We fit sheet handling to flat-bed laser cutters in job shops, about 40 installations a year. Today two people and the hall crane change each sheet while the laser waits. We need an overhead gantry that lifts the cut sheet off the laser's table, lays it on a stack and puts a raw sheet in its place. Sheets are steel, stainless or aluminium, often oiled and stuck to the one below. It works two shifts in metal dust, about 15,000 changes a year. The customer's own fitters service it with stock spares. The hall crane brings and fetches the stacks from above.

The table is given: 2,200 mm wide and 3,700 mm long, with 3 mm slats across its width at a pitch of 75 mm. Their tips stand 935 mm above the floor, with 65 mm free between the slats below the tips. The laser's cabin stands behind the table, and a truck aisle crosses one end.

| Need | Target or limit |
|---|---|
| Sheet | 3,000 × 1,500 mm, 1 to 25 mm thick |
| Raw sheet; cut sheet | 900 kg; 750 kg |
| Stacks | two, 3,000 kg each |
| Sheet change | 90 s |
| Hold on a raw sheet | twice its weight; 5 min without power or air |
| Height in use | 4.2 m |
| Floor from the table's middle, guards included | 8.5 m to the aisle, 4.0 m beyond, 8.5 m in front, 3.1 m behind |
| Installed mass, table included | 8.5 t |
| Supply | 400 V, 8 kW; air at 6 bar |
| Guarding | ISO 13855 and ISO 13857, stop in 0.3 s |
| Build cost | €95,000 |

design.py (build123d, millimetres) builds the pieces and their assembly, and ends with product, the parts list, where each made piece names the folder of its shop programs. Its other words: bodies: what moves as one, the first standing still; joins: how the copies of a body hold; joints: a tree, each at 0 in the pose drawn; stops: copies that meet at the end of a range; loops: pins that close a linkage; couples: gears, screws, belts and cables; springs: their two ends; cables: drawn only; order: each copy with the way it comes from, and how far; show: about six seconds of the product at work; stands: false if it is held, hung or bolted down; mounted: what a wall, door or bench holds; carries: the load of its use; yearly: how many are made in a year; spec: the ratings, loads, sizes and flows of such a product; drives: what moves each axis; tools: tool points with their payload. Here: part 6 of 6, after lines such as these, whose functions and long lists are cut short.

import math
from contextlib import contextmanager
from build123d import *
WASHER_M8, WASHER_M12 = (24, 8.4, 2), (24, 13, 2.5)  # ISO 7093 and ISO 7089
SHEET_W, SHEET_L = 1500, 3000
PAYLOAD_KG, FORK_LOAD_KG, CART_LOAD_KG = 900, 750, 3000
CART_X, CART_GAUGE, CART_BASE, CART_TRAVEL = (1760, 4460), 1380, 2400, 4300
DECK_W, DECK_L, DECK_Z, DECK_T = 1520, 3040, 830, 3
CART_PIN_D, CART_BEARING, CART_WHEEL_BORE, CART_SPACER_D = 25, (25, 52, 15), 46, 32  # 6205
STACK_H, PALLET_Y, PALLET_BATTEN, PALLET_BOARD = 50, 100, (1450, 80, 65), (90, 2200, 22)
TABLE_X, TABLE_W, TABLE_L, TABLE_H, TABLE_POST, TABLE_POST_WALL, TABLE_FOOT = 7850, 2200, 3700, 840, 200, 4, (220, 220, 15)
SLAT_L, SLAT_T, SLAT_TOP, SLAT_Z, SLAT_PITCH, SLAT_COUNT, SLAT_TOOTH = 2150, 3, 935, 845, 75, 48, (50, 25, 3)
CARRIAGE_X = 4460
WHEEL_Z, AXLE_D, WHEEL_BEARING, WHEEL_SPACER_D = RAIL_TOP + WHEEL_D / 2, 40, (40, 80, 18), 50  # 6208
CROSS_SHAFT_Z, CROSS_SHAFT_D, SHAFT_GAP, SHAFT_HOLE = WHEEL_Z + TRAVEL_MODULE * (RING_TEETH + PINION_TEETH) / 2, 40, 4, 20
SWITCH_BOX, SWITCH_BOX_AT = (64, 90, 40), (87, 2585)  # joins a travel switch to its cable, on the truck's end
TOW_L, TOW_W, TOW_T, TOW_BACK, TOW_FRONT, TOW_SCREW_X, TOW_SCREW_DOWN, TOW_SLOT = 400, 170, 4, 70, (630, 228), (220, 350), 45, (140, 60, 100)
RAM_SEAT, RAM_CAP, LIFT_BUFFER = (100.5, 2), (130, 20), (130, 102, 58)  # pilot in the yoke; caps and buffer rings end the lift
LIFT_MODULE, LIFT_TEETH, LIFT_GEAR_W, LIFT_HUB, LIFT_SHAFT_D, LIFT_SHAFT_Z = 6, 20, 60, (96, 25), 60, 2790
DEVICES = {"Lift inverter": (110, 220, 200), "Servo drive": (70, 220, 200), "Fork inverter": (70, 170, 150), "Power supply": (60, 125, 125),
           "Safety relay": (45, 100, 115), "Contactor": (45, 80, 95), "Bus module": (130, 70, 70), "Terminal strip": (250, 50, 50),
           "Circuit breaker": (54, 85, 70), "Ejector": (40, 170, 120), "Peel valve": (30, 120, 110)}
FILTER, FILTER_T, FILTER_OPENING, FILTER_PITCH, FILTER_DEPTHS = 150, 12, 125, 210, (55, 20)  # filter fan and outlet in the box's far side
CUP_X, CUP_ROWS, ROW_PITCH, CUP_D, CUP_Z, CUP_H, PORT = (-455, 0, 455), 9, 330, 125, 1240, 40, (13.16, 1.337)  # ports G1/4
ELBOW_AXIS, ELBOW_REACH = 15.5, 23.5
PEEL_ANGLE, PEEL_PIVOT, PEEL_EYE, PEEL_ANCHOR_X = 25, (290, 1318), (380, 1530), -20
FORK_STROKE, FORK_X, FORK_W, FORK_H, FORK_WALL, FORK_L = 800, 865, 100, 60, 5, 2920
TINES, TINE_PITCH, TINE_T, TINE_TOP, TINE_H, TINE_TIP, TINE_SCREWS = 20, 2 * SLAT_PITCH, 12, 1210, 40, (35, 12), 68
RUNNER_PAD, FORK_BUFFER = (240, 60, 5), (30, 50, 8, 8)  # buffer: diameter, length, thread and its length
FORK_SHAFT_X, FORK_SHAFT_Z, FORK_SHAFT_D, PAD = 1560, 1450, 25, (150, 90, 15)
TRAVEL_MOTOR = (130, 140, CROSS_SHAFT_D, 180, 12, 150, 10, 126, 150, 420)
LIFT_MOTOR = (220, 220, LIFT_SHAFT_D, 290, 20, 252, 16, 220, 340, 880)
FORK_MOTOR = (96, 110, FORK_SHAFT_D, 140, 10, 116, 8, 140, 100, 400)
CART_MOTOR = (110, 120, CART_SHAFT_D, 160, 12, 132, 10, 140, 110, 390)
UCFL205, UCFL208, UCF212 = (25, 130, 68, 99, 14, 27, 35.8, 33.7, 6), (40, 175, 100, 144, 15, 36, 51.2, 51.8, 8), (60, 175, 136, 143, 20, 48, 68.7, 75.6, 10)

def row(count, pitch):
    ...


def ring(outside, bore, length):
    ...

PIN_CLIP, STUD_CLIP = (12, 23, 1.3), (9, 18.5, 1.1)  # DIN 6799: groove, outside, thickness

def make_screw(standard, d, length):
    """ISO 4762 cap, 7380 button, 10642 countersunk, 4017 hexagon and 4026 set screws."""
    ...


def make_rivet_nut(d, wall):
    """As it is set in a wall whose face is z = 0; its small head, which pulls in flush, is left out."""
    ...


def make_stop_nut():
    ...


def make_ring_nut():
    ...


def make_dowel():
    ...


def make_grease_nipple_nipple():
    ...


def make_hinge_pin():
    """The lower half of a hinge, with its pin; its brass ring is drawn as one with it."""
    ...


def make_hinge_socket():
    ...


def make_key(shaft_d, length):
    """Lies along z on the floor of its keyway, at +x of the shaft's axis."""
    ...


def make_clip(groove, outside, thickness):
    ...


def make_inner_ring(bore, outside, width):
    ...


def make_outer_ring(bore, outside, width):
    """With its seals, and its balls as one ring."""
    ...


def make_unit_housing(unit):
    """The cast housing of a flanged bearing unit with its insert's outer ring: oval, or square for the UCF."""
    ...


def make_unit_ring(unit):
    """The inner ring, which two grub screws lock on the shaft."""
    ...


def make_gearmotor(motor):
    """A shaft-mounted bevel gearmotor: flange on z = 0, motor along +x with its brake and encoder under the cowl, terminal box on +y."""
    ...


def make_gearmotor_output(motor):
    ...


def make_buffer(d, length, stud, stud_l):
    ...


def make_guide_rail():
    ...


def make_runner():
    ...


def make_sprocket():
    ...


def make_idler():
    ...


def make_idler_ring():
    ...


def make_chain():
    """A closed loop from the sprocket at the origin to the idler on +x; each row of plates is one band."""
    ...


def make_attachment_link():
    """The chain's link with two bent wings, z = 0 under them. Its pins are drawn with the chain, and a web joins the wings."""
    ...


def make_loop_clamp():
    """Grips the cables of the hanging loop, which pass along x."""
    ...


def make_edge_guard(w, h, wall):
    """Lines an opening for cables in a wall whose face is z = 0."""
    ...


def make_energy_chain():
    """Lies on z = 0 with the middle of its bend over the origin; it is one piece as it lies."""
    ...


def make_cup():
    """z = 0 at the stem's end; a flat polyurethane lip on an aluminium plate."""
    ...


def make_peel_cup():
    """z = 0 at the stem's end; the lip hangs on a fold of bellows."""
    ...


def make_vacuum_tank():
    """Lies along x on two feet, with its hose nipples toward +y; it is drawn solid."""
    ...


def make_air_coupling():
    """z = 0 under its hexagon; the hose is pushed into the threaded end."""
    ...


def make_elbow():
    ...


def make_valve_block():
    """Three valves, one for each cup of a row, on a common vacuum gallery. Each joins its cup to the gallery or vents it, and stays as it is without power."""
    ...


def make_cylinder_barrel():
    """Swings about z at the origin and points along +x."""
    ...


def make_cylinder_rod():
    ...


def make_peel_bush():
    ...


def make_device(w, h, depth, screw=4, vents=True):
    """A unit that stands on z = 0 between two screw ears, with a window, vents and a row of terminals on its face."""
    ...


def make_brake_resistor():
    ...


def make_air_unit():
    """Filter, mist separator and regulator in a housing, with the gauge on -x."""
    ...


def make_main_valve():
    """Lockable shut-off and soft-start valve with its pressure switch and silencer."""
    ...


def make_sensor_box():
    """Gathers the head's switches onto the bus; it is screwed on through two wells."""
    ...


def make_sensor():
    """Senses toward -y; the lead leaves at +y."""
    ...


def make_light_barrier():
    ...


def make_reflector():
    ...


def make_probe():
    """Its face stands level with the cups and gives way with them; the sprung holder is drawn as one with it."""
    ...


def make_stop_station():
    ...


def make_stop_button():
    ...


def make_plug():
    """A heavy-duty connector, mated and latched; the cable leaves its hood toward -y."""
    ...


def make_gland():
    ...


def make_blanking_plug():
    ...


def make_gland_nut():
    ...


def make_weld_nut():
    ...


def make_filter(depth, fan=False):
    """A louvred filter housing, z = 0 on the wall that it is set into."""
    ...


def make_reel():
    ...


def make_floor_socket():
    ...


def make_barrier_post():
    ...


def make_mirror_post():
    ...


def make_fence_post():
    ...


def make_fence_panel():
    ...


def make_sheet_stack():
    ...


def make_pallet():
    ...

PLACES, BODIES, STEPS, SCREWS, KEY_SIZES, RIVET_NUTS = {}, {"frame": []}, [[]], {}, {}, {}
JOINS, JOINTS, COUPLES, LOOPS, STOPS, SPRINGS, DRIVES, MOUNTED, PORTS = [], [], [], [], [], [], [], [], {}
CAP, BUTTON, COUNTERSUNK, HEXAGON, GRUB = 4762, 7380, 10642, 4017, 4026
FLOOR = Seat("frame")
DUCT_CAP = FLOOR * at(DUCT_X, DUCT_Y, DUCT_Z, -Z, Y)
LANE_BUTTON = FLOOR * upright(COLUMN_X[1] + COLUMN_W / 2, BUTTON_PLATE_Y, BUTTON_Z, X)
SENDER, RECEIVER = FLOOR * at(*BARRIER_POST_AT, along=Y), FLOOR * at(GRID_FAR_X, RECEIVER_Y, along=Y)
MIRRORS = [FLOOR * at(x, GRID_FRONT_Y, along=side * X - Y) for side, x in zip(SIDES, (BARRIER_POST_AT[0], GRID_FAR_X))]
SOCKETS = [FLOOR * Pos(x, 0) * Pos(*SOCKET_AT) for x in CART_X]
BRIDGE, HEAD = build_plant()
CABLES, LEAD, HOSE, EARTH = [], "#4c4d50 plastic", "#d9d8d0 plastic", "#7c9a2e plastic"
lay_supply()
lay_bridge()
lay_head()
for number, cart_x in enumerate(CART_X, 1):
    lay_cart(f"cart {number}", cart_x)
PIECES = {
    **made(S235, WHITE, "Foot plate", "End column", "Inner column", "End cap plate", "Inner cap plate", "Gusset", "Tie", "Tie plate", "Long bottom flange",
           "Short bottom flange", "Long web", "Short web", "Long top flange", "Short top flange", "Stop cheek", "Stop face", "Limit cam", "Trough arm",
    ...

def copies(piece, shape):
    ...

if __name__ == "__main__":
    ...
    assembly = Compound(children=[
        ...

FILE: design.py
        *copies("Bearing 6205 inner ring", make_inner_ring(*CART_BEARING)),  # Bearing 6205 inner ring
        *copies("Key 12x8x50", make_key(CROSS_SHAFT_D, 50)),  # Key 12x8x50
        *copies("UCFL208 housing", make_unit_housing(UCFL208)),  # UCFL208 housing
        *copies("UCFL208 ring", make_unit_ring(UCFL208)),  # UCFL208 ring
        *copies("Cart gearmotor", make_gearmotor(CART_MOTOR)),  # Cart gearmotor
        *copies("Cart gearmotor output", make_gearmotor_output(CART_MOTOR)),  # Cart gearmotor output
        *copies("Rivet nut M8 grip 4", make_rivet_nut(8, 4)),  # Rivet nut M8 grip 4
        *copies("Cable reel", make_reel()),  # Cable reel
        *copies("Switch box", make_device(*SWITCH_BOX, vents=False)),  # Switch box
        *copies("Proximity switch", make_sensor()),  # Proximity switch
        *copies("Pallet", make_pallet()),  # Pallet
        *copies("Sheet stack", make_sheet_stack()),  # Sheet stack
        *copies("Connector", make_plug()),  # Connector
        *copies("Air coupling", make_air_coupling()),  # Air coupling
        *copies("Rivet nut M4 grip 3", make_rivet_nut(4, 3)),  # Rivet nut M4 grip 3
        *copies("Stop station", make_stop_station()),  # Stop station
        *copies("Stop button", make_stop_button()),  # Stop button
        *copies("Light barrier", make_light_barrier()),  # Light barrier
        *copies("Reflector", make_reflector()),  # Reflector
        *copies("Fence post", make_fence_post()),  # Fence post
        *copies("Fence panel", make_fence_panel()),  # Fence panel
        *copies("Barrier post", make_barrier_post()),  # Barrier post
        *copies("Mirror post", make_mirror_post()),  # Mirror post
        *copies("Floor socket", make_floor_socket()),  # Floor socket
        *copies("Loop clamp", make_loop_clamp()),  # Loop clamp
        *copies("Grease nipple", make_grease_nipple_nipple()),  # Grease nipple
        *copies("Lift buffer", ring(*LIFT_BUFFER)),  # Lift buffer
        *copies("Dowel", make_dowel()),  # Dowel
        *copies("UCF212 housing", make_unit_housing(UCF212)),  # UCF212 housing
        *copies("UCF212 ring", make_unit_ring(UCF212)),  # UCF212 ring
        *copies("Key 18x11x70", make_key(LIFT_SHAFT_D, 70)),  # Key 18x11x70
        *copies("Key 18x11x160", make_key(LIFT_SHAFT_D, 160)),  # Key 18x11x160
        *copies("Lift gearmotor", make_gearmotor(LIFT_MOTOR)),  # Lift gearmotor
        *copies("Lift gearmotor output", make_gearmotor_output(LIFT_MOTOR)),  # Lift gearmotor output
        *copies("Travel gearmotor", make_gearmotor(TRAVEL_MOTOR)),  # Travel gearmotor
        *copies("Travel gearmotor output", make_gearmotor_output(TRAVEL_MOTOR)),  # Travel gearmotor output
        *copies("Bearing 6208 outer ring", make_outer_ring(*WHEEL_BEARING)),  # Bearing 6208 outer ring
        *copies("Bearing 6208 inner ring", make_inner_ring(*WHEEL_BEARING)),  # Bearing 6208 inner ring
        *copies("Weld nut", make_weld_nut()),  # Weld nut
        *copies("Hinge pin", make_hinge_pin()),  # Hinge pin
        *copies("Hinge socket", make_hinge_socket()),  # Hinge socket
        *copies("Gland", make_gland()),  # Gland
        *copies("Blanking plug", make_blanking_plug()),  # Blanking plug
        *copies("Gland nut", make_gland_nut()),  # Gland nut
        *copies("Lift inverter", make_device(*DEVICES["Lift inverter"])),  # Lift inverter
        *copies("Servo drive", make_device(*DEVICES["Servo drive"])),  # Servo drive
        *copies("Fork inverter", make_device(*DEVICES["Fork inverter"])),  # Fork inverter
        *copies("Power supply", make_device(*DEVICES["Power supply"])),  # Power supply
        *copies("Safety relay", make_device(*DEVICES["Safety relay"])),  # Safety relay
        *copies("Contactor", make_device(*DEVICES["Contactor"])),  # Contactor
        *copies("Circuit breaker", make_device(*DEVICES["Circuit breaker"])),  # Circuit breaker
        *copies("Bus module", make_device(*DEVICES["Bus module"])),  # Bus module
        *copies("Terminal strip", make_device(*DEVICES["Terminal strip"])),  # Terminal strip
        *copies("Rivet nut M4 grip 2", make_rivet_nut(4, 2)),  # Rivet nut M4 grip 2
        *copies("Filter fan", make_filter(FILTER_DEPTHS[0], fan=True)),  # Filter fan
        *copies("Outlet filter", make_filter(FILTER_DEPTHS[1])),  # Outlet filter
        *copies("Brake resistor", make_brake_resistor()),  # Brake resistor
        *copies("Air unit", make_air_unit()),  # Air unit
        *copies("Main valve", make_main_valve()),  # Main valve
        *copies("Peel bush", make_peel_bush()),  # Peel bush
        *copies("Pin clip", make_clip(*PIN_CLIP)),  # Pin clip
        *copies("Cylinder barrel", make_cylinder_barrel()),  # Cylinder barrel
        *copies("Cylinder rod", make_cylinder_rod()),  # Cylinder rod
        *copies("Stud clip", make_clip(*STUD_CLIP)),  # Stud clip
        *copies("Valve block", make_valve_block()),  # Valve block
        *copies("Ring nut", make_ring_nut()),  # Ring nut
        *copies("Cup", make_cup()),  # Cup
        *copies("Peel cup", make_peel_cup()),  # Peel cup
        *copies("Vacuum tank", make_vacuum_tank()),  # Vacuum tank
        *copies("Stop nut", make_stop_nut()),  # Stop nut
        *copies("Elbow", make_elbow()),  # Elbow
        *copies("Thickness probe", make_probe()),  # Thickness probe
        *copies("Fork gearmotor", make_gearmotor(FORK_MOTOR)),  # Fork gearmotor
        *copies("Fork gearmotor output", make_gearmotor_output(FORK_MOTOR)),  # Fork gearmotor output
        *copies("Guide rail", make_guide_rail()),  # Guide rail
        *copies("Runner", make_runner()),  # Runner
        *copies("Fork buffer", make_buffer(*FORK_BUFFER)),  # Fork buffer
        *copies("Key 8x7x40", make_key(FORK_SHAFT_D, 40)),  # Key 8x7x40
        *copies("UCFL205 housing", make_unit_housing(UCFL205)),  # UCFL205 housing
        *copies("UCFL205 ring", make_unit_ring(UCFL205)),  # UCFL205 ring
        *copies("Key 8x7x25", make_key(FORK_SHAFT_D, 25)),  # Key 8x7x25
        *copies("Sprocket", make_sprocket()),  # Sprocket
        *copies("Washer M12", ring(*WASHER_M12)),  # Washer M12
        *copies("Idler", make_idler()),  # Idler
        *copies("Idler ring", make_idler_ring()),  # Idler ring
        *copies("Chain", make_chain()),  # Chain
        *copies("Attachment link", make_attachment_link()),  # Attachment link
        *copies("Ejector", make_device(*DEVICES["Ejector"])),  # Ejector
        *copies("Peel valve", make_device(*DEVICES["Peel valve"])),  # Peel valve
        *copies("Sensor box", make_sensor_box()),  # Sensor box
        *copies("Washer M8", ring(*WASHER_M8)),  # Washer M8
        *copies("Energy chain", make_energy_chain()),  # Energy chain
        *copies("Tow edge guard", make_edge_guard(*TOW_SLOT[1:], TOW_T)),  # Tow edge guard
        *copies("Button screw M5x8", make_screw(BUTTON, 5, 8)),  # Button screw M5x8
        *copies("Button screw M5x10", make_screw(BUTTON, 5, 10)),  # Button screw M5x10
        *copies("Button screw M5x12", make_screw(BUTTON, 5, 12)),  # Button screw M5x12
        *copies("Button screw M6x10", make_screw(BUTTON, 6, 10)),  # Button screw M6x10
        *copies("Button screw M8x12", make_screw(BUTTON, 8, 12)),  # Button screw M8x12
        *copies("Button screw M8x16", make_screw(BUTTON, 8, 16)),  # Button screw M8x16
        *copies("Cap screw M4x8", make_screw(CAP, 4, 8)),  # Cap screw M4x8
        *copies("Cap screw M4x10", make_screw(CAP, 4, 10)),  # Cap screw M4x10
        *copies("Cap screw M4x20", make_screw(CAP, 4, 20)),  # Cap screw M4x20
        *copies("Cap screw M5x8", make_screw(CAP, 5, 8)),  # Cap screw M5x8
        *copies("Cap screw M5x10", make_screw(CAP, 5, 10)),  # Cap screw M5x10
        *copies("Cap screw M5x12", make_screw(CAP, 5, 12)),  # Cap screw M5x12
        *copies("Cap screw M5x20", make_screw(CAP, 5, 20)),  # Cap screw M5x20
        *copies("Cap screw M6x12", make_screw(CAP, 6, 12)),  # Cap screw M6x12
        *copies("Cap screw M6x20", make_screw(CAP, 6, 20)),  # Cap screw M6x20
        *copies("Cap screw M6x30", make_screw(CAP, 6, 30)),  # Cap screw M6x30
        *copies("Cap screw M8x16", make_screw(CAP, 8, 16)),  # Cap screw M8x16
        *copies("Cap screw M8x20", make_screw(CAP, 8, 20)),  # Cap screw M8x20
        *copies("Cap screw M8x25", make_screw(CAP, 8, 25)),  # Cap screw M8x25
        *copies("Cap screw M8x30", make_screw(CAP, 8, 30)),  # Cap screw M8x30
        *copies("Cap screw M8x35", make_screw(CAP, 8, 35)),  # Cap screw M8x35
        *copies("Cap screw M10x25", make_screw(CAP, 10, 25)),  # Cap screw M10x25
        *copies("Cap screw M10x55", make_screw(CAP, 10, 55)),  # Cap screw M10x55
        *copies("Cap screw M10x80", make_screw(CAP, 10, 80)),  # Cap screw M10x80
        *copies("Cap screw M12x40", make_screw(CAP, 12, 40)),  # Cap screw M12x40
        *copies("Cap screw M16x40", make_screw(CAP, 16, 40)),  # Cap screw M16x40
        *copies("Countersunk screw M8x45", make_screw(COUNTERSUNK, 8, 45)),  # Countersunk screw M8x45
        *copies("Hexagon bolt M10x25", make_screw(HEXAGON, 10, 25)),  # Hexagon bolt M10x25
        *copies("Hexagon bolt M12x25", make_screw(HEXAGON, 12, 25)),  # Hexagon bolt M12x25
        *copies("Hexagon bolt M12x30", make_screw(HEXAGON, 12, 30)),  # Hexagon bolt M12x30
        *copies("Hexagon bolt M14x30", make_screw(HEXAGON, 14, 30)),  # Hexagon bolt M14x30
        *copies("Hexagon bolt M16x50", make_screw(HEXAGON, 16, 50)),  # Hexagon bolt M16x50
        *copies("Set screw M6x6", make_screw(GRUB, 6, 6)),  # Set screw M6x6
        *copies("Set screw M6x12", make_screw(GRUB, 6, 12)),  # Set screw M6x12
        *copies("Set screw M8x8", make_screw(GRUB, 8, 8)),  # Set screw M8x8
        *copies("Set screw M8x10", make_screw(GRUB, 8, 10)),  # Set screw M8x10
        *copies("Set screw M10x10", make_screw(GRUB, 10, 10)),  # Set screw M10x10
        *copies("Set screw M10x12", make_screw(GRUB, 10, 12)),  # Set screw M10x12
    ])

product = {
    "name": "Sheet loading and unloading gantry for a laser cutter",
    "yearly": 40,
    "pieces": PIECES,
    "bodies": BODIES,
    "joins": JOINS,
    "joints": JOINTS,
    "stops": STOPS,
    "loops": LOOPS,
    "couples": COUPLES,
    "springs": SPRINGS,
    "drives": DRIVES,
    "tools": [{"on": "Cup bar-5", "at": HEAD.point(0, 0, CUP_Z), "payload_kg": PAYLOAD_KG}],  # all 27 cups share it
    "carries": [{"on": [f"Deck-{k}"], "newtons": 10 * CART_LOAD_KG} for k in (1, 2)]
               + [{"on": [f"Tine-{k + 1}" for k in range(2 * TINES)], "newtons": 10 * FORK_LOAD_KG}]
               + [{"on": [f"Slat-{k}" for k, y in enumerate(row(SLAT_COUNT, SLAT_PITCH), 1) if abs(y) < SHEET_L / 2], "newtons": 10 * PAYLOAD_KG}],
    # Supply, from the floor cabinet with its main switch and 16 A fuses to the six base connectors and the air coupling on the duct, and by duct,
    # trough and energy chain to the six plugs and the main valve of the control box:
    #   400 V three-phase and earth (plug 1, 4 x 2.5 mm2) -> terminal strip -> two contactors in series -> lift inverter,
    #     and through the 10 A breaker the servo drive and both fork inverters; the power supply is fed ahead of the contactors
    #   24 V 10 A from the power supply in the control box -> safety relay, contactor coils, bus modules, filter fan, valves and sensors
    #   24 V 2 A standby (plug 2); two stop channels and the reset up, and two safety outputs back down (plug 3, 12 x 0.34 mm2);
    #     fieldbus (plug 4), handshake with the laser (plug 5), pendant (plug 6)
    #   air at 6 bar, hose 12 -> main valve -> air unit -> hanging loop -> peel valve and the four ejectors, which exhaust by the cabinet's filter
    #   vacuum: two ejectors, each with its check valve -> a tank -> hose 14 -> the valve blocks of every other row, the last one plugged
    #     -> hose 8 -> elbow, stem and cup. A cup that loses its seal is shut off by its flow check valve
    #   earth: a wire of its own to the far column, the box, its lid, the bridge, the head and each cart; the motors' in their cables
    # Lift motor, 8.5 A and 13 A peak, with brake and encoder: lift inverter, hybrid cable 14 by gland 1; its brake resistor by gland 3.
    #   26.3 N m x 68 x 0.94 = 1680 N m, against 1480 N m for the head, the heaviest sheet and friction
    # Travel motor, 3.5 A and 9 A peak, with brake and encoder: servo drive, hybrid cable 12 by gland 2
    # Fork motors, 1.9 A and 3.6 A peak each, with brake and encoder: a fork inverter each, hybrid cables 10 by glands 4 and 5 and the hanging loop
    # Head, 24 V 3.5 A and bus: gland 6 and the hanging loop -> its bus module (six outputs) -> four ejectors, peel valve and its regulator, reed switches.
    #   Five-core leads take 24 V and the bus on to the nodes of the nine valve blocks, and to the sensor box with the four fork switches and the thickness probe
    # Two travel switches and two lift switches by gland 7, the main valve by gland 8: bus module of the control box
    # Cart motors, 400 V 1.6 A each, with brake and encoder, and their docking switches: an inverter each in the floor cabinet -> two contactors in series
    #   in the floor socket -> cable reel. A cart creeps the last 70 from a cam's edge; if it misses the outer cam, the encoder stops it, and then the chock
    # Four stop buttons, the light grid and the table's two barriers: down the duct or through the slab to the floor cabinet, and by plug 3 to the safety relay.
    #   It opens the box's two contactors and sets safe torque off; its outputs come back by plug 3 and open the contactors of both floor sockets.
    #   So all six motors lose power and all brakes close, while the valves stay as they are and the tanks keep the vacuum.
    #   Nothing restarts until the reset is pressed at the floor cabinet, outside the grid.
    "cables": CABLES,
    "order": STEPS[0],
    "show": [
        {"move": {"travel": TABLE_X - CARRIAGE_X, "left fork": FORK_STROKE, "right fork": FORK_STROKE}, "seconds": 0.9},
        {"move": {"lift": SLAT_TOP - TINE_TOP - 15}, "seconds": 0.35},
        {"move": {"left fork": 0, "right fork": 0}, "seconds": 0.5},
        {"move": {"lift": 0}, "seconds": 0.35},
        {"move": {"travel": CART_X[0] - CARRIAGE_X}, "seconds": 1.2},
        {"move": {"lift": DECK_Z + PALLET_BOARD[2] + PALLET_BATTEN[2] + 10 - TINE_TOP + TINE_H}, "seconds": 0.3},
        {"move": {"left fork": FORK_STROKE, "right fork": FORK_STROKE}, "seconds": 0.5},
        {"move": {"lift": 0}, "seconds": 0.3},
        {"move": {"travel": CART_X[1] - CARRIAGE_X}, "seconds": 0.6},
        {"move": {"lift": DECK_Z + STACK_H - CUP_Z}, "seconds": 0.4},
        {"move": {"peel": PEEL_ANGLE}, "seconds": 0.3},
        {"move": {"lift": 0, "peel": 0}, "seconds": 0.4},
        {"move": {"left fork": 0, "right fork": 0}, "seconds": 0.4},  # they are there to catch the raw sheet if a vacuum circuit fails; whether they can hold 900 kg is to be worked out
        {"move": {"travel": TABLE_X - CARRIAGE_X}, "seconds": 0.7},
        {"move": {"left fork": FORK_STROKE, "right fork": FORK_STROKE}, "seconds": 0.4},
        {"move": {"lift": SLAT_TOP + 5 - CUP_Z}, "seconds": 0.35},
        {"move": {"lift": 0, "cart 1": CART_TRAVEL, "cart 2": CART_TRAVEL}, "seconds": 1},
    ],
    "stands": False,
    "mounted": MOUNTED,
    "spec": {"grams": 7500000, "volts": 400, "watts": 8000,
             "flows": [{"of": "air", "bar": -0.6, "in": HEAD.point(0, 0, CUP_Z + 10), "out": PORTS["stem 14"].point(ELBOW_REACH - 2, 0, ELBOW_AXIS), "bore": 5}]},
}
